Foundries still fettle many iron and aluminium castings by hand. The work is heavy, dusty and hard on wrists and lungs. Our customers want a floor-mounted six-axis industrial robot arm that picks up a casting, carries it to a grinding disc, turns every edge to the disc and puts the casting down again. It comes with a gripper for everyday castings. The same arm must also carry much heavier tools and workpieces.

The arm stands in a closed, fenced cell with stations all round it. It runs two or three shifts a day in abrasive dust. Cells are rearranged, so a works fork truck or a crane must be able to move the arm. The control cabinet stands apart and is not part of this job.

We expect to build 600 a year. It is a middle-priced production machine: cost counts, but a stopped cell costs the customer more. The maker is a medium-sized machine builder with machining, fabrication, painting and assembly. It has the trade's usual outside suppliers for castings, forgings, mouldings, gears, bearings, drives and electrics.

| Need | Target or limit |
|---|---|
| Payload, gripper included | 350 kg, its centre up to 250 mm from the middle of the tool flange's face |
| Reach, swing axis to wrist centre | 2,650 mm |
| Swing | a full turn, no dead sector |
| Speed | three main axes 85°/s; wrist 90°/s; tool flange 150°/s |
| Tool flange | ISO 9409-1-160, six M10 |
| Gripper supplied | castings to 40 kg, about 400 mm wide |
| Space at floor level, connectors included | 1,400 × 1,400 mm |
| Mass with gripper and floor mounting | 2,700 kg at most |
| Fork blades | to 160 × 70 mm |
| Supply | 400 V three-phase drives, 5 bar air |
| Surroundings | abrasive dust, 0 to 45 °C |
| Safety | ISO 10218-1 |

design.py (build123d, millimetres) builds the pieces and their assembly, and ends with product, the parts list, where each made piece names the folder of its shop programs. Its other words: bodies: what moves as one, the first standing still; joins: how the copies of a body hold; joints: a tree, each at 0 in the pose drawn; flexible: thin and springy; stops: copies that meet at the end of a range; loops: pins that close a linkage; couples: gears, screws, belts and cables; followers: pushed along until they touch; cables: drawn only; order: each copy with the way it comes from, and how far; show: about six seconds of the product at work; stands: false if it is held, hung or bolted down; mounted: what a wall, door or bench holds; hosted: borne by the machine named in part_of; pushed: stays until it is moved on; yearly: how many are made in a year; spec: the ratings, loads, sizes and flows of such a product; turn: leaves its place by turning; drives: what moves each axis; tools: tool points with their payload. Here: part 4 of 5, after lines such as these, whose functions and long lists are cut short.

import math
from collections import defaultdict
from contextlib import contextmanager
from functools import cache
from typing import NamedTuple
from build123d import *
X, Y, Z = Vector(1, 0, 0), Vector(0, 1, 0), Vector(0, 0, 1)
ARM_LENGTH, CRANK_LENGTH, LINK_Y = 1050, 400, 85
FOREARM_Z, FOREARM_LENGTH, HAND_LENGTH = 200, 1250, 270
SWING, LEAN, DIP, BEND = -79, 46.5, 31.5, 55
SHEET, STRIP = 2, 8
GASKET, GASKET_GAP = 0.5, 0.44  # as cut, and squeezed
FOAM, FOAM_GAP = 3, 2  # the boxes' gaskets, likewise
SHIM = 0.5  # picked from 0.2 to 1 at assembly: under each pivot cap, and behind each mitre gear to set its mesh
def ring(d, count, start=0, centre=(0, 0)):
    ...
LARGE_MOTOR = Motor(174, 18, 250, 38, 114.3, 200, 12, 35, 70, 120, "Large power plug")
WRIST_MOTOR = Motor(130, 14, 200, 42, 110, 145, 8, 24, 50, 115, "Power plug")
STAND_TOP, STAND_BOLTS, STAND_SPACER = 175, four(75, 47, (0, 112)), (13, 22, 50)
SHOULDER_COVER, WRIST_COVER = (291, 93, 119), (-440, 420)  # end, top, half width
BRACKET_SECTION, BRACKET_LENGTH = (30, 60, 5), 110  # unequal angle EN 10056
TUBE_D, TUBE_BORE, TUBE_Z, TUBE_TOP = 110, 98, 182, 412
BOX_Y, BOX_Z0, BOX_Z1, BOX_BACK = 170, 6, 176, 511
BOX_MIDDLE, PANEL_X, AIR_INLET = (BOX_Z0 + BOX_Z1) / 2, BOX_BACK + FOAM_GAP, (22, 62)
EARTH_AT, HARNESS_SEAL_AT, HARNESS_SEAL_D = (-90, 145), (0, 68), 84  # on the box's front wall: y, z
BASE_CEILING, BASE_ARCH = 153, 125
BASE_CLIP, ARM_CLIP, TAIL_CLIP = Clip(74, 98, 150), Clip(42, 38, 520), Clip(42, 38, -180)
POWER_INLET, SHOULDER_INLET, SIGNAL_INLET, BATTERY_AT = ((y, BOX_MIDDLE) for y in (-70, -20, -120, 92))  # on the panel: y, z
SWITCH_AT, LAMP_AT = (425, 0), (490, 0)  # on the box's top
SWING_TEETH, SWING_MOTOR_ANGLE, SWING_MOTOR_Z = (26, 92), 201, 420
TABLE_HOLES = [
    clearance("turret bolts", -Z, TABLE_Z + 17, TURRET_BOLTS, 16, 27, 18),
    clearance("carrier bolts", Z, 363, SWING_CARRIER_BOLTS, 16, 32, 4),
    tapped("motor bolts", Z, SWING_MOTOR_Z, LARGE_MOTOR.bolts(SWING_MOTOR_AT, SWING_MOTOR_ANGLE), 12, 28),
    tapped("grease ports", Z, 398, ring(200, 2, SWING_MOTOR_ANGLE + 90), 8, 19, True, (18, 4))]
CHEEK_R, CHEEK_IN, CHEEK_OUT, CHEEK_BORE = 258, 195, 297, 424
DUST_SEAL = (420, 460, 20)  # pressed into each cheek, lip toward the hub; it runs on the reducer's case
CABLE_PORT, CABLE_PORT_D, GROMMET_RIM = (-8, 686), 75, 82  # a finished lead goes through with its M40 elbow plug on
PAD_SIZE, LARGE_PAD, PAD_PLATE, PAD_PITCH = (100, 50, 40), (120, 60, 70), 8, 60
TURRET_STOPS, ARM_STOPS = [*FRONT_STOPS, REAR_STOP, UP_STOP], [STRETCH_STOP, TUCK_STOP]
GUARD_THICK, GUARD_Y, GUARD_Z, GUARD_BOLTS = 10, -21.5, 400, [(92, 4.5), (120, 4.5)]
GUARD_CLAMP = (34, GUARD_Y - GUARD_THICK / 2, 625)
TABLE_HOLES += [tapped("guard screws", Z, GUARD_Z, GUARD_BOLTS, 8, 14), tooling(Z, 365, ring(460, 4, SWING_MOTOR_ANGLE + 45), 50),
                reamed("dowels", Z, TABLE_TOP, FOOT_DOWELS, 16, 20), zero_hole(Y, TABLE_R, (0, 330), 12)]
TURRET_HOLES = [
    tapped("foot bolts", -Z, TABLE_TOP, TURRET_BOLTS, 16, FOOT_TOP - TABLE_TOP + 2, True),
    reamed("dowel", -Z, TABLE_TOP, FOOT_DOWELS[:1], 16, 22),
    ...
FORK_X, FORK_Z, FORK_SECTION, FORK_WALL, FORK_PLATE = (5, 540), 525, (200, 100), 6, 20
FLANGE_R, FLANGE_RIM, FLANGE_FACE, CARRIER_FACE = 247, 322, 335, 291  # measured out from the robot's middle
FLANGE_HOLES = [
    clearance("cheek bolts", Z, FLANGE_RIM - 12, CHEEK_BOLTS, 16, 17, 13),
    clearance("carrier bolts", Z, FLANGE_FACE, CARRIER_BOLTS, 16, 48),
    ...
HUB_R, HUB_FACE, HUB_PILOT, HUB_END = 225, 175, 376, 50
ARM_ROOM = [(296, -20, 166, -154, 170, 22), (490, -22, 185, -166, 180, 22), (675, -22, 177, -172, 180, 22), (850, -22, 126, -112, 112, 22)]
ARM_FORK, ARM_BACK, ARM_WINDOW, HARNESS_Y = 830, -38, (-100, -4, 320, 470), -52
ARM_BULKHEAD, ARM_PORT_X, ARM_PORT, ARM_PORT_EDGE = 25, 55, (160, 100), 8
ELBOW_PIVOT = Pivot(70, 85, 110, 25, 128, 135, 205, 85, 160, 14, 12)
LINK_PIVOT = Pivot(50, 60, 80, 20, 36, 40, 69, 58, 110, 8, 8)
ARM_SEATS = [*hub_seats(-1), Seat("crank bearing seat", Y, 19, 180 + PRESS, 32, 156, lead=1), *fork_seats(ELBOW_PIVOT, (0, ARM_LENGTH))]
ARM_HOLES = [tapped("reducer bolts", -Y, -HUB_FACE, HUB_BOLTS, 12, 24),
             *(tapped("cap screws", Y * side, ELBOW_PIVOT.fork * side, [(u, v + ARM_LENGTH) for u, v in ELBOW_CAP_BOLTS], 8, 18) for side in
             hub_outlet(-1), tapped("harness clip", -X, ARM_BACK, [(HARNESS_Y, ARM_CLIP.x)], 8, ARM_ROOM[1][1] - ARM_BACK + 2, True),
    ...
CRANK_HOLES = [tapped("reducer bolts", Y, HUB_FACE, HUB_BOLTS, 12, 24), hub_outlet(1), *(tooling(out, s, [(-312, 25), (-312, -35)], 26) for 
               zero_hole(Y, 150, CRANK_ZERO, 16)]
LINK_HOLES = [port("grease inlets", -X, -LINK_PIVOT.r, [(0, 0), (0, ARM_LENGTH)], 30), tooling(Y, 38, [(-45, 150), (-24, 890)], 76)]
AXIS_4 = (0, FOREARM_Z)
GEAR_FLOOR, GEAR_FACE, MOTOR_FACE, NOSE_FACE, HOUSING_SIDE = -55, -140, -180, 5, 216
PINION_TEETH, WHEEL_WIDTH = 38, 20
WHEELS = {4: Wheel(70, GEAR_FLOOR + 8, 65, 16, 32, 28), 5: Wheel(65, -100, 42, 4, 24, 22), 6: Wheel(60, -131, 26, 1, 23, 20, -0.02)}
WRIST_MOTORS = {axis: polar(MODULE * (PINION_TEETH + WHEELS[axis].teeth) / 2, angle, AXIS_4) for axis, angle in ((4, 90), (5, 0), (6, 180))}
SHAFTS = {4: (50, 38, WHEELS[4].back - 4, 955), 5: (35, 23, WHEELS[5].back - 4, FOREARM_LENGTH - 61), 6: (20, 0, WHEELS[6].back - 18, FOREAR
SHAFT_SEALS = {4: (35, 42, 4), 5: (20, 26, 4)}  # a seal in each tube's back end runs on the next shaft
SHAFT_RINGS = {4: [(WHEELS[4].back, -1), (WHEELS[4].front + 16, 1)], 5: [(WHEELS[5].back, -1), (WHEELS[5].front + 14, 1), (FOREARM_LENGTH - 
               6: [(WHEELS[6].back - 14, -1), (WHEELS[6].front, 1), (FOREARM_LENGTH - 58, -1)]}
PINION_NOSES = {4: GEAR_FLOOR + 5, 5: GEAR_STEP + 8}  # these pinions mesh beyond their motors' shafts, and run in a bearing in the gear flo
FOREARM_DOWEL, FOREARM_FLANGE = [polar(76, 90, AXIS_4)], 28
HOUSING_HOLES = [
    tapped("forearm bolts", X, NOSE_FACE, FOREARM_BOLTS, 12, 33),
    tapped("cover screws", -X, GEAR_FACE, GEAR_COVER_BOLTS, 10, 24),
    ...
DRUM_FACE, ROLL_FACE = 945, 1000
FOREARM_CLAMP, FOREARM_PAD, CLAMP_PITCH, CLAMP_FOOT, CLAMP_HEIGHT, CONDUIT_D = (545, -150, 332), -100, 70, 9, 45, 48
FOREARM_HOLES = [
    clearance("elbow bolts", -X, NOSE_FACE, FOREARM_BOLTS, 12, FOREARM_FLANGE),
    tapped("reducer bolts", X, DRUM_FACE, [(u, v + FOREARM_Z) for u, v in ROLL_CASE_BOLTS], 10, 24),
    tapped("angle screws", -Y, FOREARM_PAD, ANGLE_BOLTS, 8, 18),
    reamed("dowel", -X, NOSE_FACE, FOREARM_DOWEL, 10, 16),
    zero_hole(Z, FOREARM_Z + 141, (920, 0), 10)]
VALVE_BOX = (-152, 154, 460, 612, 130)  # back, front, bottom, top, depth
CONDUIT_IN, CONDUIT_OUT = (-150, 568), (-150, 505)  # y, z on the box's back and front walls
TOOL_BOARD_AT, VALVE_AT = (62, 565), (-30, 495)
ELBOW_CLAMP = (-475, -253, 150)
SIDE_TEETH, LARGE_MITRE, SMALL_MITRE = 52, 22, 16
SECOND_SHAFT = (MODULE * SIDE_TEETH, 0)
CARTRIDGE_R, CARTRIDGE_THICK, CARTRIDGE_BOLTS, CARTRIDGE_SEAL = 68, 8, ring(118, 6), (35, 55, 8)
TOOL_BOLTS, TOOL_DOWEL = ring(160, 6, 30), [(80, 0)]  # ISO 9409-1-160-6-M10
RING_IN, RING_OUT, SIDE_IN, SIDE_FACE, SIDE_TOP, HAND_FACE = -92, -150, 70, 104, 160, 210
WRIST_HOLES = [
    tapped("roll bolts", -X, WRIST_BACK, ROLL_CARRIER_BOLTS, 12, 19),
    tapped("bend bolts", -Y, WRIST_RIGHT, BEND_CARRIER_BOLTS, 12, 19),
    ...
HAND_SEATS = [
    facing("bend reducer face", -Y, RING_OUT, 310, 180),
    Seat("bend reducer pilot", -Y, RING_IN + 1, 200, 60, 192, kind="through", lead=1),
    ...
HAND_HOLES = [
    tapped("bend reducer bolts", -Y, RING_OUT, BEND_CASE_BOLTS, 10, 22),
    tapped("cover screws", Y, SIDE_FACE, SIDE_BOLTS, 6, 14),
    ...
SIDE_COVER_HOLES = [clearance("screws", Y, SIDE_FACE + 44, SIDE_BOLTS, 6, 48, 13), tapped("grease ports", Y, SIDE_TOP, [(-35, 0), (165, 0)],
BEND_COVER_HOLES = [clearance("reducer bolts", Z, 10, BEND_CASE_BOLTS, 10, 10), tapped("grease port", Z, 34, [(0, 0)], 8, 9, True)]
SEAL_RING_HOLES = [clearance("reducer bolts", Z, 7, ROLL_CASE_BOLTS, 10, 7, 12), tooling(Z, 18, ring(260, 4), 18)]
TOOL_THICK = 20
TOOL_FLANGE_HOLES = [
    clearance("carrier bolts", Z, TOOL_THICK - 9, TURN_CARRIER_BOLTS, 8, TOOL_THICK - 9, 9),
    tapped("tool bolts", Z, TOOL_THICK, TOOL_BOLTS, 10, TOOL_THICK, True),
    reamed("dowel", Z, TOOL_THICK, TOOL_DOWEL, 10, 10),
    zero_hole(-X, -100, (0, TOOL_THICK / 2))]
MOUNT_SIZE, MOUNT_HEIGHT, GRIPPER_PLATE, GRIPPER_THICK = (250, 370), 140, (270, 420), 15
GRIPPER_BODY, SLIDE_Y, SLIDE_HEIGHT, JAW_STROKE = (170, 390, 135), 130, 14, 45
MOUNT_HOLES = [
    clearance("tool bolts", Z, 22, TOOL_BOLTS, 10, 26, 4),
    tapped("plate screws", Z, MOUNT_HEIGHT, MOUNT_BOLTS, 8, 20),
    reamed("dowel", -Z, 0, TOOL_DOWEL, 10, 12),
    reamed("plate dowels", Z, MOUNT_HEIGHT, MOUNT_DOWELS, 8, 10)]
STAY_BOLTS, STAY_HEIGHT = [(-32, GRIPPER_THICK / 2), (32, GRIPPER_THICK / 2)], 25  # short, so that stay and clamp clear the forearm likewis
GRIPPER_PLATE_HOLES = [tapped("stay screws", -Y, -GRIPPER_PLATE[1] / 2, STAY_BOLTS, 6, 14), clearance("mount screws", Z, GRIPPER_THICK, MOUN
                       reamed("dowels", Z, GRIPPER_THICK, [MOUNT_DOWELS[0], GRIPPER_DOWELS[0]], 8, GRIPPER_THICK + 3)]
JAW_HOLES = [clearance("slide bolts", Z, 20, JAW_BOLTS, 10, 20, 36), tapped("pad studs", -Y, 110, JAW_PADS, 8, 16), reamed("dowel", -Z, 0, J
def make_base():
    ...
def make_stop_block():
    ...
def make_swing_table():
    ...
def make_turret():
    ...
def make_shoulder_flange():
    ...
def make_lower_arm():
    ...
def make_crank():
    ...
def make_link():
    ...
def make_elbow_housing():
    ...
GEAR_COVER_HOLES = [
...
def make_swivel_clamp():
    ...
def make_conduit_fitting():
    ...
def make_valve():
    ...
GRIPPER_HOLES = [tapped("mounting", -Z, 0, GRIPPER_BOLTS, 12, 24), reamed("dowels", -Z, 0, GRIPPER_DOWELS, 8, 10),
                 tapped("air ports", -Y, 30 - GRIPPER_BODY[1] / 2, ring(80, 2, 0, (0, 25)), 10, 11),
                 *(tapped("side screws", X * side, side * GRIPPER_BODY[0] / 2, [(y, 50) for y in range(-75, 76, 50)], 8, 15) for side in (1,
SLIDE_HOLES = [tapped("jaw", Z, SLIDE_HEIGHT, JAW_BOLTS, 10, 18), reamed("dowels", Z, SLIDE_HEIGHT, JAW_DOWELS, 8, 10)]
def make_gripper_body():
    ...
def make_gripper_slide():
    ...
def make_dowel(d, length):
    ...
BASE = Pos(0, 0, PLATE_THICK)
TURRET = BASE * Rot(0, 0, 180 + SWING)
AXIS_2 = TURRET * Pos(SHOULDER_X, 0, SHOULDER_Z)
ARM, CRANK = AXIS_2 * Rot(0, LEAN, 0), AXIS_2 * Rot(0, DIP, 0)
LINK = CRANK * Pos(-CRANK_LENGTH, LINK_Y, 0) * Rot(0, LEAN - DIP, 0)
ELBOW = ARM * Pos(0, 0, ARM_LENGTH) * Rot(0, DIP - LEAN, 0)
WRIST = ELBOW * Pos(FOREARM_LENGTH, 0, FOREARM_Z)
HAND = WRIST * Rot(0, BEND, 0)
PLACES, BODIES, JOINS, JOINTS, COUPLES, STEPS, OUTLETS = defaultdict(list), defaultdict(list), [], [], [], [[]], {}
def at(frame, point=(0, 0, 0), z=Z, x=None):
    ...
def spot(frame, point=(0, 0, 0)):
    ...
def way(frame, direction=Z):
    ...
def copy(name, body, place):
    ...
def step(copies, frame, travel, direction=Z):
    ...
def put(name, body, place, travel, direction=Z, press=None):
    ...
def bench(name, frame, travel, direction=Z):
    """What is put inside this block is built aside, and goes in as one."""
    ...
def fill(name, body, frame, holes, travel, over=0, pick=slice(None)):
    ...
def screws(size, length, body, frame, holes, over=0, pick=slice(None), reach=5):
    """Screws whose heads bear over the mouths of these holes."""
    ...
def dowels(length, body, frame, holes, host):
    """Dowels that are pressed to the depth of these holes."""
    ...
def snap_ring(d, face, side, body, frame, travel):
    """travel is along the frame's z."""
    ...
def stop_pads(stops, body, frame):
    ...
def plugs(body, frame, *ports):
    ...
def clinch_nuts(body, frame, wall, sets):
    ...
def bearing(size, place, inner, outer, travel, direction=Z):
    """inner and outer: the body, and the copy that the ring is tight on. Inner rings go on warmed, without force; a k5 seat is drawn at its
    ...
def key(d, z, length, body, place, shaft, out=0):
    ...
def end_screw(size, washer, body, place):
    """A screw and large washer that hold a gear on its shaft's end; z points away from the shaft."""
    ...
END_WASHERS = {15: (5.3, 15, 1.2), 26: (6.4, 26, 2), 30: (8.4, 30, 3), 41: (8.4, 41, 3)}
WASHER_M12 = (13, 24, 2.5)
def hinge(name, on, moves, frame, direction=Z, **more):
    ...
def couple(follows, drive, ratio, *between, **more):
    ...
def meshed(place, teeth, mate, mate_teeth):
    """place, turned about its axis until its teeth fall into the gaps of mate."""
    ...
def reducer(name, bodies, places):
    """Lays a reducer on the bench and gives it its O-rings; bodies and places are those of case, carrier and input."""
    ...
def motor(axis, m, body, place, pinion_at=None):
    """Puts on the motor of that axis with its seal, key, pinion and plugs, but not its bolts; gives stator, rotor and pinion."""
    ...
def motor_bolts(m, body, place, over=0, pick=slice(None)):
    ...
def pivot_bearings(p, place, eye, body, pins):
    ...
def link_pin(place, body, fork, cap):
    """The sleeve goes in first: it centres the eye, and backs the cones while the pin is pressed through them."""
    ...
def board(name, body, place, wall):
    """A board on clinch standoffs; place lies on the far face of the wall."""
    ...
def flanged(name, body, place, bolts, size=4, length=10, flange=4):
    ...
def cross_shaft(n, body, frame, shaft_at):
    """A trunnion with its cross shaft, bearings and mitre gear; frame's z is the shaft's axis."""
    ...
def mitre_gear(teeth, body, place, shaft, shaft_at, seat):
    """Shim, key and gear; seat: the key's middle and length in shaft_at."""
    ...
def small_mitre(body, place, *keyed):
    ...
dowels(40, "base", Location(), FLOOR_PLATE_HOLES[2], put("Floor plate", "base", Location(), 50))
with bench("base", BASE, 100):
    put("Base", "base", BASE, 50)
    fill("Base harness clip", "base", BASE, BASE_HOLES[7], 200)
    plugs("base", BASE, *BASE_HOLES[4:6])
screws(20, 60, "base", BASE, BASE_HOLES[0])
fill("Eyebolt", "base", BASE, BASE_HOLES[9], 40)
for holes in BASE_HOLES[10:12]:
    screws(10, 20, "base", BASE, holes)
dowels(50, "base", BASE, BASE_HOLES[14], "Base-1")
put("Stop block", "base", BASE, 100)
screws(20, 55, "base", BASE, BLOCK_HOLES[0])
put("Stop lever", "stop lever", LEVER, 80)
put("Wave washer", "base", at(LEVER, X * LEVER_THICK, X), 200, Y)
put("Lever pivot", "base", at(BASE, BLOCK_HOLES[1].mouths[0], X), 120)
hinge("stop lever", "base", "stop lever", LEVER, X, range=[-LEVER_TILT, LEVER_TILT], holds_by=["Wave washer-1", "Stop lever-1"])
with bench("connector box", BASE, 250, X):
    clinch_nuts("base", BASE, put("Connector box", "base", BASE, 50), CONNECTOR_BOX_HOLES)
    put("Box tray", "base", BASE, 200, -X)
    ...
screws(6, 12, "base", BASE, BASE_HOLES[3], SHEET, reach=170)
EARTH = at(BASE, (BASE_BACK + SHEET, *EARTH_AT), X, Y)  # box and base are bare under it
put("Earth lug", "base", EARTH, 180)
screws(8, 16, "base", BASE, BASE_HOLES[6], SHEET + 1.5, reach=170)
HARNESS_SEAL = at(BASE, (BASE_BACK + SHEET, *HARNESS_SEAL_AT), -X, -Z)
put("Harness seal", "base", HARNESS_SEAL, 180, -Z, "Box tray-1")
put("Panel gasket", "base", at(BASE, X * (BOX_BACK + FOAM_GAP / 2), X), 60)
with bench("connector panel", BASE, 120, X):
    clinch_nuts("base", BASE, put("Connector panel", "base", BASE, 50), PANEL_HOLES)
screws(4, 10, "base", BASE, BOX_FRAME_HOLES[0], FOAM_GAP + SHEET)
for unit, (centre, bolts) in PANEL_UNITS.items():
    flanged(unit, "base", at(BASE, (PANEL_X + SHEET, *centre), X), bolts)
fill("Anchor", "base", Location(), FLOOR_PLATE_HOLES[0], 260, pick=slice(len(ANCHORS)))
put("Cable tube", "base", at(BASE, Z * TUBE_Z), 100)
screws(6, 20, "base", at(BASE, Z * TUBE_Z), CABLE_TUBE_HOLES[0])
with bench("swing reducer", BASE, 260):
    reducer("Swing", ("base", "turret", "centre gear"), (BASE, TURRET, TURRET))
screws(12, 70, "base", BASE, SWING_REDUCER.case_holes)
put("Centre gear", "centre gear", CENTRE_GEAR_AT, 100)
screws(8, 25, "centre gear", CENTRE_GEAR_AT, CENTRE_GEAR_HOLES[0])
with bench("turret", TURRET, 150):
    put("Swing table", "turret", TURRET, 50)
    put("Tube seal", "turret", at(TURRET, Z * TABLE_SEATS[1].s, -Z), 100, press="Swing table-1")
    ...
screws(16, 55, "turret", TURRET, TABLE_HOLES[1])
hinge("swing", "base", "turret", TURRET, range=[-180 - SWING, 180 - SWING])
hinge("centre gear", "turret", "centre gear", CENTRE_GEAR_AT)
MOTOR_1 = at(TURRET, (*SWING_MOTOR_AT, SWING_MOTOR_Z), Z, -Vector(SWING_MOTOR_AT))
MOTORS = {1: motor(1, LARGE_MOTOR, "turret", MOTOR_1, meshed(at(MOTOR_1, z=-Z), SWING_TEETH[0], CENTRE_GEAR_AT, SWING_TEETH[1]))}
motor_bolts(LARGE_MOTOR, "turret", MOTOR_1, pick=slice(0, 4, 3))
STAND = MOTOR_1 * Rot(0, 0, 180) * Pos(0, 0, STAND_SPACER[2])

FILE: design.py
step([copy("Stand spacer", "turret", at(STAND, p, -Z)) for p in STAND_HOLES[0].mouths], STAND, 300)
put("Cover stand", "turret", STAND, 250, X)
motor_bolts(LARGE_MOTOR, "turret", MOTOR_1, STAND_SPACER[2] + STRIP, slice(1, 3))
put("Swing motor cover", "turret", STAND, 250, X)
screws(6, 12, "turret", STAND, STAND_HOLES[1], SHEET)
couple("centre gear", "swing", -SWING_REDUCER.ratio, "Swing reducer input-1", "Swing reducer carrier-1", unit=True)
couple("rotor 1", "centre gear", SWING_TEETH[1] / SWING_TEETH[0], MOTORS[1][2], "Centre gear-1")
with bench("cable guard", TURRET, 850):
    put("Cable guard", "turret", TURRET, 50)
    flanged("Conduit clamp", "turret", at(TURRET, GUARD_CLAMP, -Y, Z), ring(CLAMP_PITCH, 2), 8, 16, CLAMP_FOOT)
screws(8, 20, "turret", TURRET, TABLE_HOLES[4], GUARD_THICK)
stop_pads(TURRET_STOPS, "turret", AXIS_2)
for side, (_, fork_holes, eye_holes, cable_port) in ((1, TURRET_HOLES[2:6]), (-1, TURRET_HOLES[6:10])):
    with bench(f"fork pocket {side}", TURRET, 100, Y * side):
        JOINS.append([put("Fork plate", "turret", at(TURRET, Y * side * (CHEEK_OUT + FORK_PLATE / 2)), 50),
                      put("Fork pocket", "turret", at(TURRET, (0, side * (CHEEK_OUT + FORK_PLATE + FORK_SECTION[0] / 2), FORK_Z)), 50, Y * side), "weld"])  # MAG fillet
    screws(16, 45, "turret", TURRET, fork_holes, FORK_PLATE)
    screws(16, 20, "turret", TURRET, eye_holes)
    put("Grommet", "turret", at(TURRET, cable_port.mouths[0], cable_port.out), 60, press="Turret-1")
    put("Dust seal", "turret", at(AXIS_2, Y * side * (CHEEK_IN + DUST_SEAL[2]), -Y * side), 30, press="Turret-1")

# ---- axes 2 and 3: the right drive turns the lower arm, the left one the crank
ARM_CLIP_AT = at(ARM, (ARM_ROOM[1][1], HARNESS_Y, ARM_CLIP.x), X, Z)
with bench("lower arm", TURRET, 600):
    put("Lower arm", "lower arm", ARM, 50)
    STEPS[-1].append({"put": [copy("Arm harness clip", "lower arm", ARM_CLIP_AT)], "path": [way(ARM, X * 20), way(ARM, -Z * 125), way(ARM, -X * 250)]})
    plugs("lower arm", ARM, ARM_HOLES[3])
    stop_pads(ARM_STOPS, "lower arm", ARM)
    bearing("6024", at(ARM, Y * ARM_SEATS[2].s, Y), ("crank", "Crank-1"), ("lower arm", "Lower arm-1"), 220)
    put("Crank", "crank", CRANK, 220, Y)
    plugs("crank", CRANK, CRANK_HOLES[1])
# Each of these two ranges is reached only together with the other axis: the controller keeps crank and lower arm within 58 degrees of square.
# Six pads stand just past these limits: two at the front stop, and one each at the rear, up, stretch and tuck stops.
hinge("shoulder", "turret", "lower arm", AXIS_2, Y, range=[-75 - LEAN, 75 - LEAN])
hinge("elbow drive", "turret", "crank", AXIS_2, Y, range=[-90 - DIP, 133 - DIP])
for axis, side, link, joint in ((2, -1, "lower arm", "shoulder"), (3, 1, "crank", "elbow drive")):
    cheek, hub = at(AXIS_2, z=Y * side, x=-X * side), at(ARM if axis == 2 else CRANK, z=Y * side)
    put(f"O-ring {HUB_PILOT}x2", link, hub * Pos(0, 0, HUB_FACE - 0.8), 200)
    with bench(f"reducer {axis}", cheek, 200):
        case, carrier, sun = reducer("Shoulder", (link, "turret", f"rotor {axis}"), (hub, cheek, cheek))
    screws(12, 70, link, hub, SHOULDER_REDUCER.case_holes)
    put("Shoulder flange", "turret", cheek, 80)
    screws(16, 70, "turret", cheek, FLANGE_HOLES[1])
    screws(16, 40, "turret", cheek, FLANGE_HOLES[0])
    fill("Grease nipple", "turret", cheek, FLANGE_HOLES[5], 40)
    plugs("turret", cheek, FLANGE_HOLES[6])
    for end in (1, -1):
        put("Cover bracket", "turret", at(cheek, (end * (SHOULDER_COVER[2] - 1), 0, FLANGE_FACE), Y * end, -X * end), 80, Y)
    screws(6, 16, "turret", cheek, FLANGE_HOLES[3], BRACKET_SECTION[2], reach=70)
    MOTORS[axis] = motor(axis, LARGE_MOTOR, "turret", cheek * Pos(0, 0, FLANGE_FACE))
    motor_bolts(LARGE_MOTOR, "turret", cheek * Pos(0, 0, FLANGE_FACE))
    put("Shoulder motor cover", "turret", at(AXIS_2, Y * side * FLANGE_FACE, Z, X * side), 320, Y)
    for bracket in PLACES["Cover bracket"][-2:]:
        screws(5, 10, "turret", bracket, COVER_BRACKET_HOLES[1], SHEET)
    couple(f"rotor {axis}", joint, side * (SHOULDER_REDUCER.ratio - 1), sun, case, unit=True)

# ---- elbow housing with the forearm, and the link
TAIL_CLIP_AT = at(ELBOW, HOUSING_HOLES[8].mouths[0], -Y, Vector(-3, 0, 2))
with bench("upper arm", ARM, 300):
    put("Elbow housing", "upper arm", ELBOW, 50)
    pivot_bearings(ELBOW_PIVOT, ELBOW, ("upper arm", "Elbow housing-1"), "lower arm", ["Elbow pin-1", "Elbow pin-2"])
    fill("Grease nipple", "upper arm", ELBOW, HOUSING_HOLES[7], 30)
    put("Arm harness clip", "upper arm", TAIL_CLIP_AT, 260)
    dowels(28, "upper arm", ELBOW, HOUSING_HOLES[12], "Elbow housing-1")
    put("Forearm", "upper arm", ELBOW, 120, X)
    for half in (slice(10), slice(10, None)):  # 45 kN each, 146 MPa under the washer; the drive's peak needs 30 kN
        fill("Washer M12", "upper arm", ELBOW, HOUSING_HOLES[0], 160, FOREARM_FLANGE, half)
        screws(12, 60, "upper arm", ELBOW, HOUSING_HOLES[0], FOREARM_FLANGE + WASHER_M12[2], half, 100)
for side in (1, -1):
    pin_at = at(ARM, Z * ARM_LENGTH, Y * side)
    put("Elbow pin", "lower arm", pin_at, 130, press="Lower arm-1")
    put("Elbow shim", "lower arm", pin_at * Pos(0, 0, ELBOW_PIVOT.fork - SHIM), 30)
    put("Elbow cap", "lower arm", pin_at * Pos(0, 0, ELBOW_PIVOT.fork), 30)
    screws(8, 20, "lower arm", PLACES["Elbow cap"][-1], ELBOW_CAP_HOLES[0])
for holes in (*ARM_HOLES[9:11], ARM_HOLES[-1]):
    screws(10, 20, "lower arm", ARM, holes)
hinge("elbow", "lower arm", "upper arm", ELBOW, Y)
LINK_TOP = at(LINK, Z * ARM_LENGTH)
with bench("link", CRANK, 250, -X):
    put("Link", "link", LINK, 50)
    pivot_bearings(LINK_PIVOT, LINK, ("link", "Link-1"), "crank", ["Link pin-1"] * 2)
    pivot_bearings(LINK_PIVOT, LINK_TOP, ("link", "Link-1"), "upper arm", ["Link pin-2"] * 2)
    fill("Grease nipple", "link", LINK, LINK_HOLES[0], 120)
link_pin(LINK, "crank", "Crank-1", "Crank cap")
link_pin(LINK_TOP, "upper arm", "Elbow housing-1", "Tail cap")
hinge("link pivot", "crank", "link", LINK, Y)

# ---- the wrist, built on the bench with its two long shafts
ROLL = at(ELBOW, Z * FOREARM_Z, X)  # z along the forearm
BEHIND, RIGHT, LEFT = at(WRIST, z=-X), at(WRIST, z=-Y), at(WRIST, z=Y)  # z along each mitre gear's axis
SECOND, TURN = at(HAND, (*SECOND_SHAFT, 0), Y), at(HAND, z=X, x=-Z)
BEND_GEAR_AT = meshed(RIGHT, LARGE_MITRE, BEHIND, LARGE_MITRE)
CROSS_1 = meshed(LEFT, SMALL_MITRE, BEHIND, SMALL_MITRE)
CROSS_2 = meshed(SECOND, SIDE_TEETH, CROSS_1, SIDE_TEETH)
TURN_GEAR_AT = meshed(TURN * Pos(0, 0, SECOND_SHAFT[0]), SMALL_MITRE, CROSS_2, SMALL_MITRE)
FLANGE = TURN * Pos(0, 0, HAND_LENGTH - TOOL_THICK)

with bench("wrist", ROLL, 1200):
    put("Wrist body", "wrist", WRIST, 50)
    plugs("wrist", WRIST, WRIST_HOLES[3])
    with bench("long shafts", BEHIND, 280):
        put("Shaft cartridge", "wrist", ROLL * Pos(0, 0, ROLL_FACE), 50)
        put("O-ring 96x2", "wrist", ROLL * Pos(0, 0, ROLL_FACE + 0.8), 180)
        for z in (137, 151):
            bearing("6007", ROLL * Pos(0, 0, ROLL_FACE + z), ("shaft 5", "Shaft 5-1"), ("wrist", "Shaft cartridge-1"), 60)
        snap_ring(*CARTRIDGE_RING, "wrist", ROLL * Pos(0, 0, ROLL_FACE), 30)
        with bench("bend shaft", ROLL, 240, -Z):
            put("Shaft 5", "shaft 5", ROLL, 50)
            for seat in STEADY_SEATS:
                put("Steady bush", "shaft 5", at(ROLL, seat.mouths[0] - seat.out * seat.depth, seat.out), seat.depth + 10, press="Shaft 5-1")
            snap_ring(35, *SHAFT_RINGS[5][2], "shaft 5", ROLL, 70)
        put("Cartridge seal", "wrist", ROLL * Pos(0, 0, ROLL_FACE + 1 - CARTRIDGE_SEAL[2]), 1150, -Z, "Shaft cartridge-1")
        mitre_gear(LARGE_MITRE, "shaft 5", BEHIND, "Shaft 5-1", ROLL, SHAFT_KEYS[5][1])
        put("Shaft 6", "shaft 6", ROLL, 1400, -Z)
        snap_ring(20, *SHAFT_RINGS[6][2], "shaft 6", ROLL, 50)
        bearing("6004", BEHIND * Pos(0, 0, 46), ("shaft 6", "Shaft 6-1"), ("shaft 5", "Large mitre gear-1"), 50, -Z)
        small_mitre("shaft 6", BEHIND, "Shaft 6-1", ROLL, SHAFT_KEYS[6][1])
    screws(6, 20, "wrist", ROLL * Pos(0, 0, ROLL_FACE), CARTRIDGE_HOLES[0])
    with bench("roll seal", BEHIND, 1200):
        put("Seal ring", "upper arm", ROLL * Pos(0, 0, ROLL_FACE), 50)
        put("Roll seal", "upper arm", at(ROLL, Z * (ROLL_FACE + 15), -Z), 40, press="Seal ring-1")
    with bench("roll reducer", ROLL, 1200, -Z):
        reducer("Roll", ("upper arm", "wrist", "shaft 4"), (ROLL, ROLL, ROLL))
    screws(12, 90, "wrist", ROLL, ROLL_REDUCER.carrier_holes)
screws(10, 80, "upper arm", ROLL * Pos(0, 0, ROLL_FACE), SEAL_RING_HOLES[0])
hinge("roll", "upper arm", "wrist", WRIST, X, range=[-360, 360])
hinge("bend", "wrist", "hand", WRIST, Y, range=[-125 - BEND, 125 - BEND])
hinge("turn", "hand", "flange", FLANGE, range=[-360, 360])
with bench("tilt housing", HAND, 300, X):
    put("Tilt housing", "hand", HAND, 50)
    plugs("hand", HAND, *HAND_HOLES[4:7])
put("Bend seal", "hand", RIGHT * Pos(0, 0, 1 - RING_IN), 80, press="Tilt housing-1")
with bench("bend reducer", RIGHT, 150):
    reducer("Bend", ("hand", "wrist", "bend input"), (at(HAND, z=-Y), RIGHT, BEND_GEAR_AT))
    mitre_gear(LARGE_MITRE, "bend input", BEND_GEAR_AT, "Bend reducer input-1", BEND_GEAR_AT, BEND_REDUCER.key[1:])
    end_screw(8, 41, "bend input", at(BEND_GEAR_AT, Z * 58, -Z))
screws(12, 65, "wrist", RIGHT, BEND_REDUCER.carrier_holes)
BEND_COVER_AT = at(HAND, -Y * BEND_REDUCER.case_holes.s, -Y)
put("Bend cover", "hand", BEND_COVER_AT, 50)
screws(10, 45, "hand", BEND_COVER_AT, BEND_COVER_HOLES[0])
fill("Grease nipple", "hand", BEND_COVER_AT, BEND_COVER_HOLES[1], 30)
cross_shaft(1, "wrist", LEFT, CROSS_1)
put("Trunnion seal", "hand", LEFT * Pos(0, 0, HAND_SEATS[4].s), 80, press="Tilt housing-1")
bearing("6820", LEFT * Pos(0, 0, HAND_SEATS[3].s), ("wrist", "Trunnion-1"), ("hand", "Tilt housing-1"), 70)
cross_shaft(2, "hand", SECOND, CROSS_2)
for n, shaft_at in ((1, CROSS_1), (2, CROSS_2)):
    put("Side gear", f"cross shaft {n}", shaft_at, 60, press=f"Cross shaft-{n}")
    end_screw(6, 26, f"cross shaft {n}", shaft_at * Pos(0, 0, SIDE_GEAR_Z[2]))
put("Side gasket", "hand", at(HAND, Y * (SIDE_FACE + GASKET_GAP / 2), Y), 80)
put("Side cover", "hand", HAND, 80, Y)
screws(6, 55, "hand", HAND, SIDE_COVER_HOLES[0])
plugs("hand", HAND, SIDE_COVER_HOLES[1])
with bench("turn reducer", TURN, 100):
    reducer("Turn", ("hand", "flange", "turn input"), (TURN, TURN, TURN_GEAR_AT * Pos(0, 0, -SECOND_SHAFT[0])))
    small_mitre("turn input", TURN_GEAR_AT, "Turn reducer input-1", PLACES["Turn reducer input"][0], TURN_REDUCER.key[1:])
screws(8, 40, "hand", TURN, TURN_REDUCER.case_holes)
put("Flange seal", "flange", at(FLANGE, z=-Z), 40, -Z, press="Turn reducer carrier-1")
dowels(20, "flange", TURN, TURN_REDUCER.dowels[0], "Turn reducer carrier-1")
put("Tool flange", "flange", FLANGE, 40)
screws(8, 25, "flange", FLANGE, TOOL_FLANGE_HOLES[0])
hinge("shaft 4", "upper arm", "shaft 4", ROLL)
hinge("shaft 5", "wrist", "shaft 5", WRIST, X)
hinge("shaft 6", "wrist", "shaft 6", WRIST, X)
hinge("bend input", "wrist", "bend input", RIGHT)
hinge("turn input", "hand", "turn input", TURN_GEAR_AT)
couple("shaft 4", "roll", ROLL_REDUCER.ratio, "Roll reducer input-1", "Roll reducer carrier-1", unit=True)
couple("bend input", "bend", BEND_REDUCER.ratio - 1, "Bend reducer input-1", "Bend reducer case-1", unit=True)
couple("shaft 5", "bend input", 1, "Large mitre gear-1", "Large mitre gear-2")
couple("turn input", "turn", TURN_REDUCER.ratio, "Turn reducer input-1", "Turn reducer carrier-1", unit=True)
couple("cross shaft 2", "turn input", -1, "Small mitre gear-3", "Small mitre gear-4")
couple("cross shaft 1", "cross shaft 2", -1, "Side gear-1", "Side gear-2")
couple("shaft 6", "cross shaft 1", 1, "Small mitre gear-1", "Small mitre gear-2")

# ---- the gear room behind the elbow, and the three wrist motors
WHEEL_AT = {axis: at(ELBOW, (w.front, *AXIS_4), -X) for axis, w in WHEELS.items()}
NU204_AT = WHEEL_AT[6] * Pos(0, 0, WHEELS[6].length)
with bench("roll shaft", ROLL, 1150, -Z):
    put("Shaft 4", "shaft 4", ROLL, 50)
    key(50, *SHAFT_KEYS[4][1], "shaft 4", ROLL, "Shaft 4-1")
    snap_ring(50, *SHAFT_RINGS[4][1], "shaft 4", ROLL, -80)
    bearing("6010", WHEEL_AT[4] * Pos(0, 0, -16), ("shaft 4", "Shaft 4-1"), ("upper arm", "Elbow housing-1"), 80)
put("Gear room seal", "upper arm", WHEEL_AT[4], 150, press="Elbow housing-1")
fill("End washer 15", "upper arm", ELBOW, HOUSING_HOLES[11], 100)
screws(5, 10, "upper arm", ELBOW, HOUSING_HOLES[11], END_WASHERS[15][2], reach=90)
for axis, nose in PINION_NOSES.items():
    bearing("6808", at(ELBOW, (nose, *WRIST_MOTORS[axis]), -X), (f"rotor {axis}", None), ("upper arm", "Elbow housing-1"), 100)
for axis, (d, _, back, _) in SHAFTS.items():
    body, shaft = f"shaft {axis}", f"Shaft {axis}-1"
    if axis != 4:
        snap_ring(d, *SHAFT_RINGS[axis][1], body, ROLL, -150)
    if axis == 5:
        bearing("NU1007", WHEEL_AT[4] * Pos(0, 0, WHEEL_SEAT[1]), (body, shaft), ("shaft 4", "Wheel 4-1"), 120)
    key(d, *SHAFT_KEYS[axis][0], body, ROLL, shaft, -150)
    put(f"Wheel {axis}", body, WHEEL_AT[axis], 150, press=shaft)
    if axis == 6:
        put("Bearing NU204 inner", body, NU204_AT, 120, press=shaft)
    snap_ring(d, *SHAFT_RINGS[axis][0], body, ROLL, -150)
    if axis in SHAFT_SEALS:
        put(f"Shaft seal {axis}", body, at(ROLL, Z * (back + SHAFT_SEALS[axis][2]), -Z), 150, press=shaft)
dowels(28, "upper arm", ELBOW, HOUSING_HOLES[2], "Elbow housing-1")
put("Gear gasket", "upper arm", at(ELBOW, X * (GEAR_FACE - GASKET_GAP / 2), X), 80, -Z)
with bench("gear cover", ELBOW, 80, -X):  # the NU204 comes apart: its outer ring is pressed into the cover, and its rollers then slide over the inner ring
    put("Gear cover", "upper arm", ELBOW, 50)
    put("Bearing NU204 outer", "upper arm", NU204_AT, 50, -Z, "Gear cover-1")
screws(10, 50, "upper arm", ELBOW, GEAR_COVER_HOLES[0])
for axis, centre in WRIST_MOTORS.items():
    outward = Vector(0, *centre) - Vector(0, *AXIS_4)
    place = at(ELBOW, (MOTOR_FACE, *centre), -X, outward.cross(-X))
    MOTORS[axis] = motor(axis, WRIST_MOTOR, "upper arm", place, meshed(at(place, z=-Z), PINION_TEETH, WHEEL_AT[axis], WHEELS[axis].teeth))
    motor_bolts(WRIST_MOTOR, "upper arm", place)
    couple(f"rotor {axis}", f"shaft {axis}", -WHEELS[axis].teeth / PINION_TEETH, MOTORS[axis][2], f"Wheel {axis}-1")
put("Wrist motor cover", "upper arm", ELBOW, 340)
for holes in GEAR_COVER_HOLES[3:]:
    screws(6, 12, "upper arm", ELBOW, holes, SHEET)
screws(10, 20, "upper arm", ELBOW, HOUSING_HOLES[4])
fill("Grease nipple", "upper arm", ELBOW, HOUSING_HOLES[5], 30)
plugs("upper arm", ELBOW, HOUSING_HOLES[6])

# ---- gripper
TOOL = FLANGE * Pos(0, 0, TOOL_THICK)
TOOL_PLATE = TOOL * Pos(0, 0, MOUNT_HEIGHT)
GRIPPER = TOOL_PLATE * Pos(0, 0, GRIPPER_THICK)
SLIDES = {"left jaw": GRIPPER * Pos(0, SLIDE_Y, GRIPPER_BODY[2]), "right jaw": GRIPPER * Rot(0, 0, 180) * Pos(0, SLIDE_Y, GRIPPER_BODY[2])}
put("Dowel 10x20", "flange", at(TOOL, (*TOOL_DOWEL[0], -9)), 40, press="Tool flange-1")
put("Gripper mount", "flange", TOOL, 50)
screws(10, 40, "flange", TOOL, MOUNT_HOLES[0])
dowels(20, "flange", TOOL, MOUNT_HOLES[3], "Gripper mount-1")
with bench("gripper", TOOL, 80):
    step([copy("Gripper body", "flange", GRIPPER), *(copy("Gripper slide", jaw, place) for jaw, place in SLIDES.items())], GRIPPER, 50)
    dowels(20, "flange", GRIPPER, GRIPPER_HOLES[1], "Gripper body-1")
    fill("Hose fitting", "flange", GRIPPER, GRIPPER_HOLES[2], 30)
    for holes in GRIPPER_HOLES[3:]:
        screws(8, 12, "flange", GRIPPER, holes)
    put("Gripper plate", "flange", TOOL_PLATE, 50, -Z)
    screws(12, 35, "flange", GRIPPER, GRIPPER_HOLES[0], GRIPPER_THICK)
screws(8, 30, "flange", TOOL, MOUNT_HOLES[1], GRIPPER_THICK)
for jaw, place in SLIDES.items():
    jaw_at = place * Pos(0, 0, SLIDE_HEIGHT)
    dowels(20, jaw, place, SLIDE_HOLES[1], BODIES[jaw][0])
    put("Jaw", jaw, jaw_at, 60)
    screws(10, 35, jaw, jaw_at, JAW_HOLES[0])
    fill("Jaw pad", jaw, jaw_at, JAW_HOLES[1], 40)
    JOINTS.append({"name": jaw, "type": "slide", "on": "flange", "moves": jaw, "at": spot(place), "axis": way(place, -Y), "range": [0, JAW_STROKE]})

# ---- valve box and conduit fittings
put("Conduit stay", "flange", TOOL_PLATE, 120, -Y)
screws(6, 20, "flange", TOOL_PLATE, GRIPPER_PLATE_HOLES[0], STRIP)
put("Conduit bracket", "upper arm", ELBOW, 80, -Y)
screws(10, 20, "upper arm", ELBOW, HOUSING_HOLES[3], STRIP, slice(4, 6))
put("Conduit angle", "upper arm", ELBOW, 80, -Y)
screws(8, 20, "upper arm", ELBOW, FOREARM_HOLES[2], STRIP)
CLAMPS = [("upper arm", at(ELBOW, ELBOW_CLAMP, -Y, Z)), ("upper arm", at(ELBOW, FOREARM_CLAMP)), ("flange", at(TOOL_PLATE, (0, STAY_Y, -STAY_HEIGHT), -Y, Z))]
for body, place in CLAMPS:
    flanged("Swivel clamp" if body == "flange" else "Conduit clamp", body, place, ring(CLAMP_PITCH, 2), 8, 16, CLAMP_FOOT)
VALVE = at(ELBOW, (VALVE_AT[0], -HOUSING_SIDE, VALVE_AT[1]), Y)
FITTINGS = [at(ELBOW, (VALVE_BOX[0] - 1, *CONDUIT_IN), -X), at(ELBOW, (VALVE_BOX[1] + 1, *CONDUIT_OUT), X)]
with bench("valve box", ELBOW, 200, -Y):
    put("Valve plate", "upper arm", ELBOW, 50)
    TOOL_BOARD = board("Tool board", "upper arm", at(ELBOW, (TOOL_BOARD_AT[0], -HOUSING_SIDE - STRIP, TOOL_BOARD_AT[1]), Y), "Valve plate-1")
    flanged("Gripper valve", "upper arm", VALVE, ring(40, 2), 4, 30, 25)
    put("Valve box gasket", "upper arm", at(ELBOW, Y * (FOAM_GAP / 2 - HOUSING_SIDE), -Y), 80, -Z)
    with bench("valve box lid", ELBOW, 80, Y):
        clinch_nuts("upper arm", ELBOW, put("Valve box", "upper arm", ELBOW, 50), VALVE_BOX_HOLES)
        for z, out in zip(VALVE_BOX[2:4], (-Z, Z)):
            JOINS.append([put("Valve box end", "upper arm", at(ELBOW, (0, FOAM_GAP - HOUSING_SIDE, z)), 30, out), "Valve box-1", "weld"])  # TIG, all round
    screws(6, 12, "upper arm", ELBOW, VALVE_PLATE_HOLES[0], FOAM_GAP + SHEET)
    for place in FITTINGS:
        flanged("Conduit fitting", "upper arm", place, FITTING_BOLTS)
screws(10, 20, "upper arm", ELBOW, HOUSING_HOLES[3], STRIP, slice(4))

# ================================================================ cables: stations of (body, frame, point, direction)
CABLES, SLEEVE, BLACK_RUBBER, BLUE_HOSE, EARTH_WIRE = [], "#d6c8c2 plastic", "black rubber", "#3a3fa8 plastic", "#7fae2b plastic"


def cable(d, finish, *stations):
    CABLES.append({"d": d, "finish": finish, "through": [[body, spot(frame, point), way(frame, Vector(direction).normalized())] for body, frame, point, direction in stations]})


def beside(slot, stations):
    """The stations of one cable in a bundle."""
    def shifted(point, direction):
        across = Y.cross(Vector(direction)).normalized()
        return Vector(point) + across * slot[0] + Vector(direction).normalized().cross(across) * slot[1]
    return [(body, frame, shifted(point, direction), direction) for body, frame, point, direction in stations]


INLET_X = PANEL_X - 13
IN_BASE = [("base", BASE, (BASE_CLIP.x + x, 0, BASE_CEILING - BASE_CLIP.height), -X) for x in (15, -40)]


def through_base(name, y, z, x=INLET_X):
    u, v = SLOTS[name]
    return [("base", BASE, (x, y, z), -X), *(("base", HARNESS_SEAL, (u, v, w), Z) for w in (-7, 9)),
            *beside((-u, -v), [*IN_BASE, ("base", BASE, (0, 0, TUBE_Z - 12), Z)]), ("turret", TURRET, (u, v, TUBE_TOP + 5), Z)]


PAST_SHOULDER = [("turret", TURRET, Vector(GUARD_CLAMP) - Y * CLAMP_HEIGHT, Z), ("turret", TURRET, (35, -46, 855), (0.28, 0.26, 0.9)),
                 ("lower arm", ARM, (-178, 18, 10), (-0.15, 0, 1)), ("lower arm", ARM, (-108, -6, 240), (0.4, -0.27, 1)), ("lower arm", ARM, (-10, -52, 430), (3, -0.2, 5))]


def in_clip(body, frame, clip_at):
    middle, along = (frame.inverse() * clip_at * Pos(0, 0, ARM_CLIP.height)).position, Vector(way(frame.inverse() * clip_at, X))
    return [(body, frame, middle + along * x, along) for x in (-11, 11)]


def to_elbow(name):
    """A bow inside the lower arm holds the slack that the elbow takes up when it folds."""
    return beside(SLOTS[name], [*PAST_SHOULDER, *in_clip("lower arm", ARM, ARM_CLIP_AT), ("lower arm", ARM, (130, 100, 700), Z),
                                ("lower arm", ARM, (ARM_PORT_X, 30, ARM_FORK - ARM_BULKHEAD / 2), (-0.3, -0.6, 1)), *in_clip("upper arm", ELBOW, TAIL_CLIP_AT)])


def to_shoulder(side, plug=None):
    shift = {"Large power plug": 4, "Encoder plug": -8}.get(plug, 0)
    stations = [((-16 - shift, 110, 590), (0, 1, 1.2)), ((CABLE_PORT[0] - shift, 230, CABLE_PORT[1]), Y), ((CABLE_PORT[0] - shift, 272, CABLE_PORT[1]), Y),
                ((80, 372 + shift, 752), (1, 0.3, 0.8)), ((245, 400, 824 + shift), X)]
    if plug == "Encoder plug":
        stations.append(((350, 450, 805), (1, 1.2, 0)))
    return [("turret", TURRET, (x, side * y, z), (u, side * v, w)) for (x, y, z), (u, v, w) in stations]


BRANCHES = {(1, "Large power plug"): [("turret", TURRET, (-18, -62, 560), (0, -1, 2)), ("turret", TURRET, (-48, -124, 618), (-1, -1, 0))],
            (1, "Encoder plug"): [("turret", TURRET, (-30, -80, 530), (0, -1, 1)), ("turret", TURRET, (-50, -150, 592), (-1, -0.8, 1))],
            (4, "Power plug"): [("upper arm", ELBOW, (-280, -40, 75), (-1, 0.3, 1.5)), ("upper arm", ELBOW, (-322, -6, 185), Z)],
            (4, "Encoder plug"): [("upper arm", ELBOW, (-292, -40, 70), (-1, 0.3, 1.5)), ("upper arm", ELBOW, (-336, 0, 190), Z)],
            (5, "Power plug"): [("upper arm", ELBOW, (-236, -26, 66), (-0.2, 0.6, 1))],
            (5, "Encoder plug"): [("upper arm", ELBOW, (-330, -24, 62), (-1, 0.5, 1))],
            **{(axis, plug): to_shoulder(side, plug) for axis, side in ((2, -1), (3, 1)) for plug in (LARGE_MOTOR.plug, "Encoder plug")}}
for (axis, plug), outlet in OUTLETS.items():
    y, z = SIGNAL_INLET if plug == "Encoder plug" else SHOULDER_INLET if axis in (2, 3) else POWER_INLET
    rise = 8 * axis - 56 if plug == "Encoder plug" else 17 * axis - 62
    cable(CABLE_SIZES[axis, plug], SLEEVE, *through_base((axis, plug), y, z + rise), *to_elbow((axis, plug)) * (axis > 3), *BRANCHES.get((axis, plug), []), outlet)
cable(46, SLEEVE, *PAST_SHOULDER)
for side in (1, -1):
    cable(26, SLEEVE, *to_shoulder(side)[1:])

# Air and tool signals go on through two corrugated conduits: elbow to valve box, and valve box to gripper.
IN_CLAMPS = [[(body, place, (x, 0, CLAMP_HEIGHT), X) for x in (-25, 25)] for body, place in CLAMPS]
REAR_CONDUIT = [*IN_CLAMPS[0], ("upper arm", ELBOW, (-500, -235, 390), (0, 0.45, 1)), ("upper arm", ELBOW, (-320, -155, 572), X), ("upper arm", FITTINGS[0], (0, 0, 40), -Z),
                ("upper arm", FITTINGS[0], (0, 0, 2), -Z)]
# Between forearm and gripper 2,280 of conduit stand free in a loop, which winds round the wrist through all of roll or all of turn
# With this tool the controller keeps the two within one whole turn together, and past 90 degrees of bend it keeps the gripper's clamp out of the wrist's fold.
WRIST_LOOP = [("upper arm", TURRET, (2135, -260, 1620), (1, -0.7, 0)), ("upper arm", TURRET, (2355, -510, 1660), (0.4, -1, 0.2)),
              ("upper arm", TURRET, (2355, -830, 1610), (-0.4, -1, -0.8)), ("upper arm", TURRET, (2255, -910, 1420), (-0.5, 0.1, -1)),
              ("upper arm", TURRET, (2175, -780, 1240), (-0.2, 1, -0.5)), ("flange", TURRET, (2225, -490, 1190), (0.5, 1, -0.2))]
FRONT_CONDUIT = [("upper arm", FITTINGS[1], (0, 0, 2), Z), ("upper arm", FITTINGS[1], (0, 0, 36), Z), *IN_CLAMPS[1], *WRIST_LOOP, *IN_CLAMPS[2]]
cable(CONDUIT_D, BLACK_RUBBER, *REAR_CONDUIT)
cable(CONDUIT_D, BLACK_RUBBER, *FRONT_CONDUIT)
cable(CABLE_SIZES["air"], BLUE_HOSE, *through_base("air", *AIR_INLET, PANEL_X - 18), *to_elbow("air"), ("upper arm", ELBOW, (-340, -200, 35), (-1, -1, 0.2)), *beside((0, -6), REAR_CONDUIT),
      ("upper arm", VALVE, (0, -20, 12), Y))
cable(CABLE_SIZES["tool"], SLEEVE, *through_base("tool", *SIGNAL_INLET), *to_elbow("tool"), ("upper arm", ELBOW, (-350, -190, 35), (-1, -1, 0.2)),
      *beside((0, 6), REAR_CONDUIT), ("upper arm", TOOL_BOARD, (-36, 0, 1), -Z))
for side in (1, -1):
    cable(8, BLUE_HOSE, ("upper arm", VALVE, (34, 8 * side, 12), X), *beside((8 * side, -5), FRONT_CONDUIT),
          *(("flange", GRIPPER, GRIPPER_HOLES[2].mouths[side < 0] - Y * out, Y) for out in (24, 8)))
cable(6, BLACK_RUBBER, ("upper arm", TOOL_BOARD, (20, 0, 1), Z), *beside((0, 8), FRONT_CONDUIT), ("flange", GRIPPER, (0, 30 - GRIPPER_BODY[1] / 2, 25), Y))
cable(4, BLACK_RUBBER, ("upper arm", TOOL_BOARD, (-10, 26, 1), Z), ("upper arm", VALVE, (10, -22, 70), (-3, 1, 0)), ("upper arm", VALVE, (-52, 0, 25), -Z))

# leads in the connector box
(POWER_Y, POWER_Z), (SIGNAL_Y, SIGNAL_Z) = POWER_INLET, SIGNAL_INLET
cable(6, EARTH_WIRE, ("base", EARTH, (26, 0, 4.5), X), ("base", BASE, (385, -38, EARTH_AT[1]), X), ("base", BASE, (INLET_X, POWER_Y - 8, POWER_Z + 51), X))
cable(6, EARTH_WIRE, ("base", BASE, (INLET_X, POWER_Y, POWER_Z + 51), -X), ("base", BASE, (INLET_X - 28, (POWER_Y + SHOULDER_INLET[0]) / 2, POWER_Z + 51), Y),
      ("base", BASE, (INLET_X, SHOULDER_INLET[0], POWER_Z + 51), X))

cable(4, BLACK_RUBBER, ("base", BASE, (PANEL_X - 58, *BATTERY_AT), -X), ("base", BATTERY_BOARD, (10, 0, 1), -Z))
cable(4, BLACK_RUBBER, ("base", BATTERY_BOARD, (-36, 0, 1), Z), ("base", BASE, (INLET_X, SIGNAL_Y, SIGNAL_Z + 12), X))
for (x, y), d, rise in ((SWITCH_AT, 6, 22), (LAMP_AT, 4, 32)):
    cable(d, BLACK_RUBBER, ("base", BASE, (x, y, BOX_Z1 + 1), -Z), ("base", BASE, (min(x + 20, 470), -25, 135), (x < 450, -1, -1)), ("base", BASE, (INLET_X, SIGNAL_Y, SIGNAL_Z + rise), X))

if __name__ == "__main__":
    assembly = Compound(children=[
        *[place * make_floor_plate() for place in PLACES["Floor plate"]],  # Floor plate
        *[place * make_base() for place in PLACES["Base"]],  # Base
        *[place * make_stop_block() for place in PLACES["Stop block"]],  # Stop block
        *[place * make_stop_lever() for place in PLACES["Stop lever"]],  # Stop lever
        *[place * make_connector_box() for place in PLACES["Connector box"]],  # Connector box
        *[place * make_box_tray() for place in PLACES["Box tray"]],  # Box tray
        *[place * make_box_frame() for place in PLACES["Box frame"]],  # Box frame
        *[place * make_gasket("Panel gasket") for place in PLACES["Panel gasket"]],  # Panel gasket
        *[place * make_connector_panel() for place in PLACES["Connector panel"]],  # Connector panel
        *[place * make_cable_tube() for place in PLACES["Cable tube"]],  # Cable tube
        *[place * make_centre_gear() for place in PLACES["Centre gear"]],  # Centre gear
        *[place * make_swing_table() for place in PLACES["Swing table"]],  # Swing table
        *[place * make_turret() for place in PLACES["Turret"]],  # Turret
        *[place * make_swing_cover() for place in PLACES["Swing motor cover"]],  # Swing motor cover
        *[place * make_cover_stand() for place in PLACES["Cover stand"]],  # Cover stand
        *[place * make_cable_guard() for place in PLACES["Cable guard"]],  # Cable guard
        *[place * make_fork_plate() for place in PLACES["Fork plate"]],  # Fork plate
        *[place * make_fork_pocket() for place in PLACES["Fork pocket"]],  # Fork pocket
        *[place * make_shoulder_flange() for place in PLACES["Shoulder flange"]],  # Shoulder flange
        *[place * make_shoulder_cover() for place in PLACES["Shoulder motor cover"]],  # Shoulder motor cover
        *[place * make_cover_bracket() for place in PLACES["Cover bracket"]],  # Cover bracket
        *[place * make_lower_arm() for place in PLACES["Lower arm"]],  # Lower arm
        *[place * make_crank() for place in PLACES["Crank"]],  # Crank
        *[place * make_link() for place in PLACES["Link"]],  # Link
        *[place * make_elbow_pin() for place in PLACES["Elbow pin"]],  # Elbow pin
        *[place * make_elbow_cap() for place in PLACES["Elbow cap"]],  # Elbow cap
        *[place * make_link_pin() for place in PLACES["Link pin"]],  # Link pin
        *[place * make_link_sleeve() for place in PLACES["Link sleeve"]],  # Link sleeve
        *[place * make_link_spacer() for place in PLACES["Link spacer"]],  # Link spacer
        *[place * make_link_cap() for place in PLACES["Crank cap"]],  # Crank cap
        *[place * make_link_cap() for place in PLACES["Tail cap"]],  # Tail cap
        *[place * make_elbow_housing() for place in PLACES["Elbow housing"]],  # Elbow housing
        *[place * make_gasket("Gear gasket") for place in PLACES["Gear gasket"]],  # Gear gasket
        *[place * make_gear_cover() for place in PLACES["Gear cover"]],  # Gear cover
        *[place * make_wrist_motor_cover() for place in PLACES["Wrist motor cover"]],  # Wrist motor cover
        *[place * make_forearm() for place in PLACES["Forearm"]],  # Forearm
        *[place * make_pinion(1) for place in PLACES["Pinion 1"]],  # Pinion 1
        *[place * make_pinion(4) for place in PLACES["Pinion 4"]],  # Pinion 4
        *[place * make_pinion(5) for place in PLACES["Pinion 5"]],  # Pinion 5
        *[place * make_pinion(6) for place in PLACES["Pinion 6"]],  # Pinion 6
        *[place * make_wheel(4) for place in PLACES["Wheel 4"]],  # Wheel 4
        *[place * make_wheel(5) for place in PLACES["Wheel 5"]],  # Wheel 5
        *[place * make_wheel(6) for place in PLACES["Wheel 6"]],  # Wheel 6
        *[place * make_shaft(4) for place in PLACES["Shaft 4"]],  # Shaft 4
        *[place * make_shaft(5) for place in PLACES["Shaft 5"]],  # Shaft 5
        *[place * make_shaft(6) for place in PLACES["Shaft 6"]],  # Shaft 6
        *[place * make_seal_ring() for place in PLACES["Seal ring"]],  # Seal ring
        *[place * make_wrist_body() for place in PLACES["Wrist body"]],  # Wrist body
        *[place * make_cartridge() for place in PLACES["Shaft cartridge"]],  # Shaft cartridge
        *[place * make_mitre_gear(LARGE_MITRE) for place in PLACES["Large mitre gear"]],  # Large mitre gear
        *[place * make_mitre_gear(SMALL_MITRE) for place in PLACES["Small mitre gear"]],  # Small mitre gear
        *[place * make_trunnion() for place in PLACES["Trunnion"]],  # Trunnion
        *[place * make_bearing_spacer() for place in PLACES["Bearing spacer"]],  # Bearing spacer
        *[place * make_cross_shaft() for place in PLACES["Cross shaft"]],  # Cross shaft
        *[place * make_side_gear() for place in PLACES["Side gear"]],  # Side gear
        *[place * make_tilt_housing() for place in PLACES["Tilt housing"]],  # Tilt housing
        *[place * make_bend_cover() for place in PLACES["Bend cover"]],  # Bend cover
        *[place * make_gasket("Side gasket") for place in PLACES["Side gasket"]],  # Side gasket
        *[place * make_side_cover() for place in PLACES["Side cover"]],  # Side cover
        *[place * make_tool_flange() for place in PLACES["Tool flange"]],  # Tool flange
        *[place * make_gripper_mount() for place in PLACES["Gripper mount"]],  # Gripper mount
        *[place * make_gripper_plate() for place in PLACES["Gripper plate"]],  # Gripper plate
        *[place * make_jaw() for place in PLACES["Jaw"]],  # Jaw
        *[place * make_conduit_stay() for place in PLACES["Conduit stay"]],  # Conduit stay
        *[place * make_conduit_bracket() for place in PLACES["Conduit bracket"]],  # Conduit bracket
        *[place * make_conduit_angle() for place in PLACES["Conduit angle"]],  # Conduit angle
        *[place * make_valve_plate() for place in PLACES["Valve plate"]],  # Valve plate
        *[place * make_valve_box() for place in PLACES["Valve box"]],  # Valve box
        *[place * make_valve_box_end() for place in PLACES["Valve box end"]],  # Valve box end
        *[place * make_gasket("Valve box gasket") for place in PLACES["Valve box gasket"]],  # Valve box gasket
        *[place * make_board() for place in PLACES["Battery board"]],  # Battery board
        *[place * make_board() for place in PLACES["Tool board"]],  # Tool board
        *[place * make_flanged_post(16, -20, 36, 36) for place in PLACES["Air inlet"]],  # Air inlet
        *[place * make_anchor() for place in PLACES["Anchor"]],  # Anchor
        *[place * make_stop_pad(PAD_SIZE) for place in PLACES["Arm buffer"]],  # Arm buffer
        *[place * make_stop_pad(LARGE_PAD) for place in PLACES["Large arm buffer"]],  # Large arm buffer
        *[place * make_harness_clip(*ARM_CLIP[:2]) for place in PLACES["Arm harness clip"]],  # Arm harness clip
        *[place * make_harness_clip(*BASE_CLIP[:2]) for place in PLACES["Base harness clip"]],  # Base harness clip
        *[place * make_battery_case() for place in PLACES["Battery case"]],  # Battery case
        *[place * make_race("6004", "inner") for place in PLACES["Bearing 6004 inner"]],  # Bearing 6004 inner
        *[place * make_race("6004", "outer") for place in PLACES["Bearing 6004 outer"]],  # Bearing 6004 outer
        *[place * make_race("6007", "inner") for place in PLACES["Bearing 6007 inner"]],  # Bearing 6007 inner
        *[place * make_race("6007", "outer") for place in PLACES["Bearing 6007 outer"]],  # Bearing 6007 outer
        *[place * make_race("6010", "inner") for place in PLACES["Bearing 6010 inner"]],  # Bearing 6010 inner
        *[place * make_race("6010", "outer") for place in PLACES["Bearing 6010 outer"]],  # Bearing 6010 outer
        *[place * make_race("6024", "inner") for place in PLACES["Bearing 6024 inner"]],  # Bearing 6024 inner
        *[place * make_race("6024", "outer") for place in PLACES["Bearing 6024 outer"]],  # Bearing 6024 outer
        *[place * make_race("6808", "inner") for place in PLACES["Bearing 6808 inner"]],  # Bearing 6808 inner
        *[place * make_race("6808", "outer") for place in PLACES["Bearing 6808 outer"]],  # Bearing 6808 outer
        *[place * make_race("6820", "inner") for place in PLACES["Bearing 6820 inner"]],  # Bearing 6820 inner
        *[place * make_race("6820", "outer") for place in PLACES["Bearing 6820 outer"]],  # Bearing 6820 outer
        *[place * make_race("32010", "inner") for place in PLACES["Bearing 32010 inner"]],  # Bearing 32010 inner
        *[place * make_race("32010", "outer") for place in PLACES["Bearing 32010 outer"]],  # Bearing 32010 outer
        *[place * make_race("32014", "inner") for place in PLACES["Bearing 32014 inner"]],  # Bearing 32014 inner
        *[place * make_race("32014", "outer") for place in PLACES["Bearing 32014 outer"]],  # Bearing 32014 outer
        *[place * make_race("NU204", "inner") for place in PLACES["Bearing NU204 inner"]],  # Bearing NU204 inner
        *[place * make_race("NU204", "outer") for place in PLACES["Bearing NU204 outer"]],  # Bearing NU204 outer
        *[place * make_race("NU1007", "inner") for place in PLACES["Bearing NU1007 inner"]],  # Bearing NU1007 inner
        *[place * make_race("NU1007", "outer") for place in PLACES["Bearing NU1007 outer"]],  # Bearing NU1007 outer
        *[place * make_carrier("Bend") for place in PLACES["Bend reducer carrier"]],  # Bend reducer carrier
        *[place * make_case("Bend") for place in PLACES["Bend reducer case"]],  # Bend reducer case
        *[place * make_input("Bend") for place in PLACES["Bend reducer input"]],  # Bend reducer input
        *[place * make_lip_seal(170, 200, 12) for place in PLACES["Bend seal"]],  # Bend seal
        *[place * make_lip_seal(*CARTRIDGE_SEAL) for place in PLACES["Cartridge seal"]],  # Cartridge seal
        *[place * make_clinch_nut() for place in PLACES["Clinch nut"]],  # Clinch nut
        *[place * make_conduit_clamp() for place in PLACES["Conduit clamp"]],  # Conduit clamp
        *[place * make_swivel_clamp() for place in PLACES["Swivel clamp"]],  # Swivel clamp
        *[place * make_conduit_fitting() for place in PLACES["Conduit fitting"]],  # Conduit fitting
        *[place * make_dowel(8, 20) for place in PLACES["Dowel 8x20"]],  # Dowel 8x20
        *[place * make_dowel(10, 20) for place in PLACES["Dowel 10x20"]],  # Dowel 10x20
        *[place * make_dowel(10, 28) for place in PLACES["Dowel 10x28"]],  # Dowel 10x28
        *[place * make_dowel(16, 40) for place in PLACES["Dowel 16x40"]],  # Dowel 16x40
        *[place * make_dowel(20, 50) for place in PLACES["Dowel 20x50"]],  # Dowel 20x50
        *[place * make_lip_seal(*DUST_SEAL) for place in PLACES["Dust seal"]],  # Dust seal
        *[place * make_earth_lug() for place in PLACES["Earth lug"]],  # Earth lug
        *[place * make_lip_seal(85, 110, 12) for place in PLACES["Elbow seal"]],  # Elbow seal
        *[place * make_ring(65, 84.8, SHIM) for place in PLACES["Elbow shim"]],  # Elbow shim
        *[place * make_plug("Encoder plug") for place in PLACES["Encoder plug"]],  # Encoder plug
        *[place * make_ring(*END_WASHERS[15]) for place in PLACES["End washer 15"]],  # End washer 15
        *[place * make_ring(*END_WASHERS[26]) for place in PLACES["End washer 26"]],  # End washer 26
        *[place * make_ring(*END_WASHERS[30]) for place in PLACES["End washer 30"]],  # End washer 30
        *[place * make_ring(*END_WASHERS[41]) for place in PLACES["End washer 41"]],  # End washer 41
        *[place * make_eyebolt() for place in PLACES["Eyebolt"]],  # Eyebolt
        *[place * make_v_ring(148, 7, 15) for place in PLACES["Flange seal"]],  # Flange seal
        *[place * make_lip_seal(WHEELS[4].hub, 80, 8) for place in PLACES["Gear room seal"]],  # Gear room seal
        *[place * make_grease_nipple() for place in PLACES["Grease nipple"]],  # Grease nipple
        *[place * make_gripper_body() for place in PLACES["Gripper body"]],  # Gripper body
        *[place * make_gripper_slide() for place in PLACES["Gripper slide"]],  # Gripper slide
        *[place * make_valve() for place in PLACES["Gripper valve"]],  # Gripper valve
        *[place * make_grommet() for place in PLACES["Grommet"]],  # Grommet
        *[place * make_harness_seal() for place in PLACES["Harness seal"]],  # Harness seal
        *[place * make_hose_fitting() for place in PLACES["Hose fitting"]],  # Hose fitting
        *[place * make_buffer(35, 15, 8) for place in PLACES["Jaw pad"]],  # Jaw pad
        *[place * make_key(20, 16) for place in PLACES["Key 6x16"]],  # Key 6x16
        *[place * make_key(20, 20) for place in PLACES["Key 6x20"]],  # Key 6x20
        *[place * make_key(24, 32) for place in PLACES["Key 8x32"]],  # Key 8x32
        *[place * make_key(35, 20) for place in PLACES["Key 10x20"]],  # Key 10x20
        *[place * make_key(35, 22) for place in PLACES["Key 10x22"]],  # Key 10x22
        *[place * make_key(35, 40) for place in PLACES["Key 10x40"]],  # Key 10x40
        *[place * make_key(50, 28) for place in PLACES["Key 14x28"]],  # Key 14x28
        *[place * make_key(50, 36) for place in PLACES["Key 14x36"]],  # Key 14x36
        *[place * make_brake(LARGE_MOTOR) for place in PLACES["Large motor brake"]],  # Large motor brake
        *[place * make_encoder(LARGE_MOTOR) for place in PLACES["Large motor encoder"]],  # Large motor encoder
        *[place * make_rotor(LARGE_MOTOR) for place in PLACES["Large motor rotor"]],  # Large motor rotor
        *[place * make_stator(LARGE_MOTOR) for place in PLACES["Large motor stator"]],  # Large motor stator
        *[place * make_plug("Large power plug") for place in PLACES["Large power plug"]],  # Large power plug
        *[place * make_shoulder_screw() for place in PLACES["Lever pivot"]],  # Lever pivot
        *[place * make_lip_seal(60, 80, 8) for place in PLACES["Link seal"]],  # Link seal
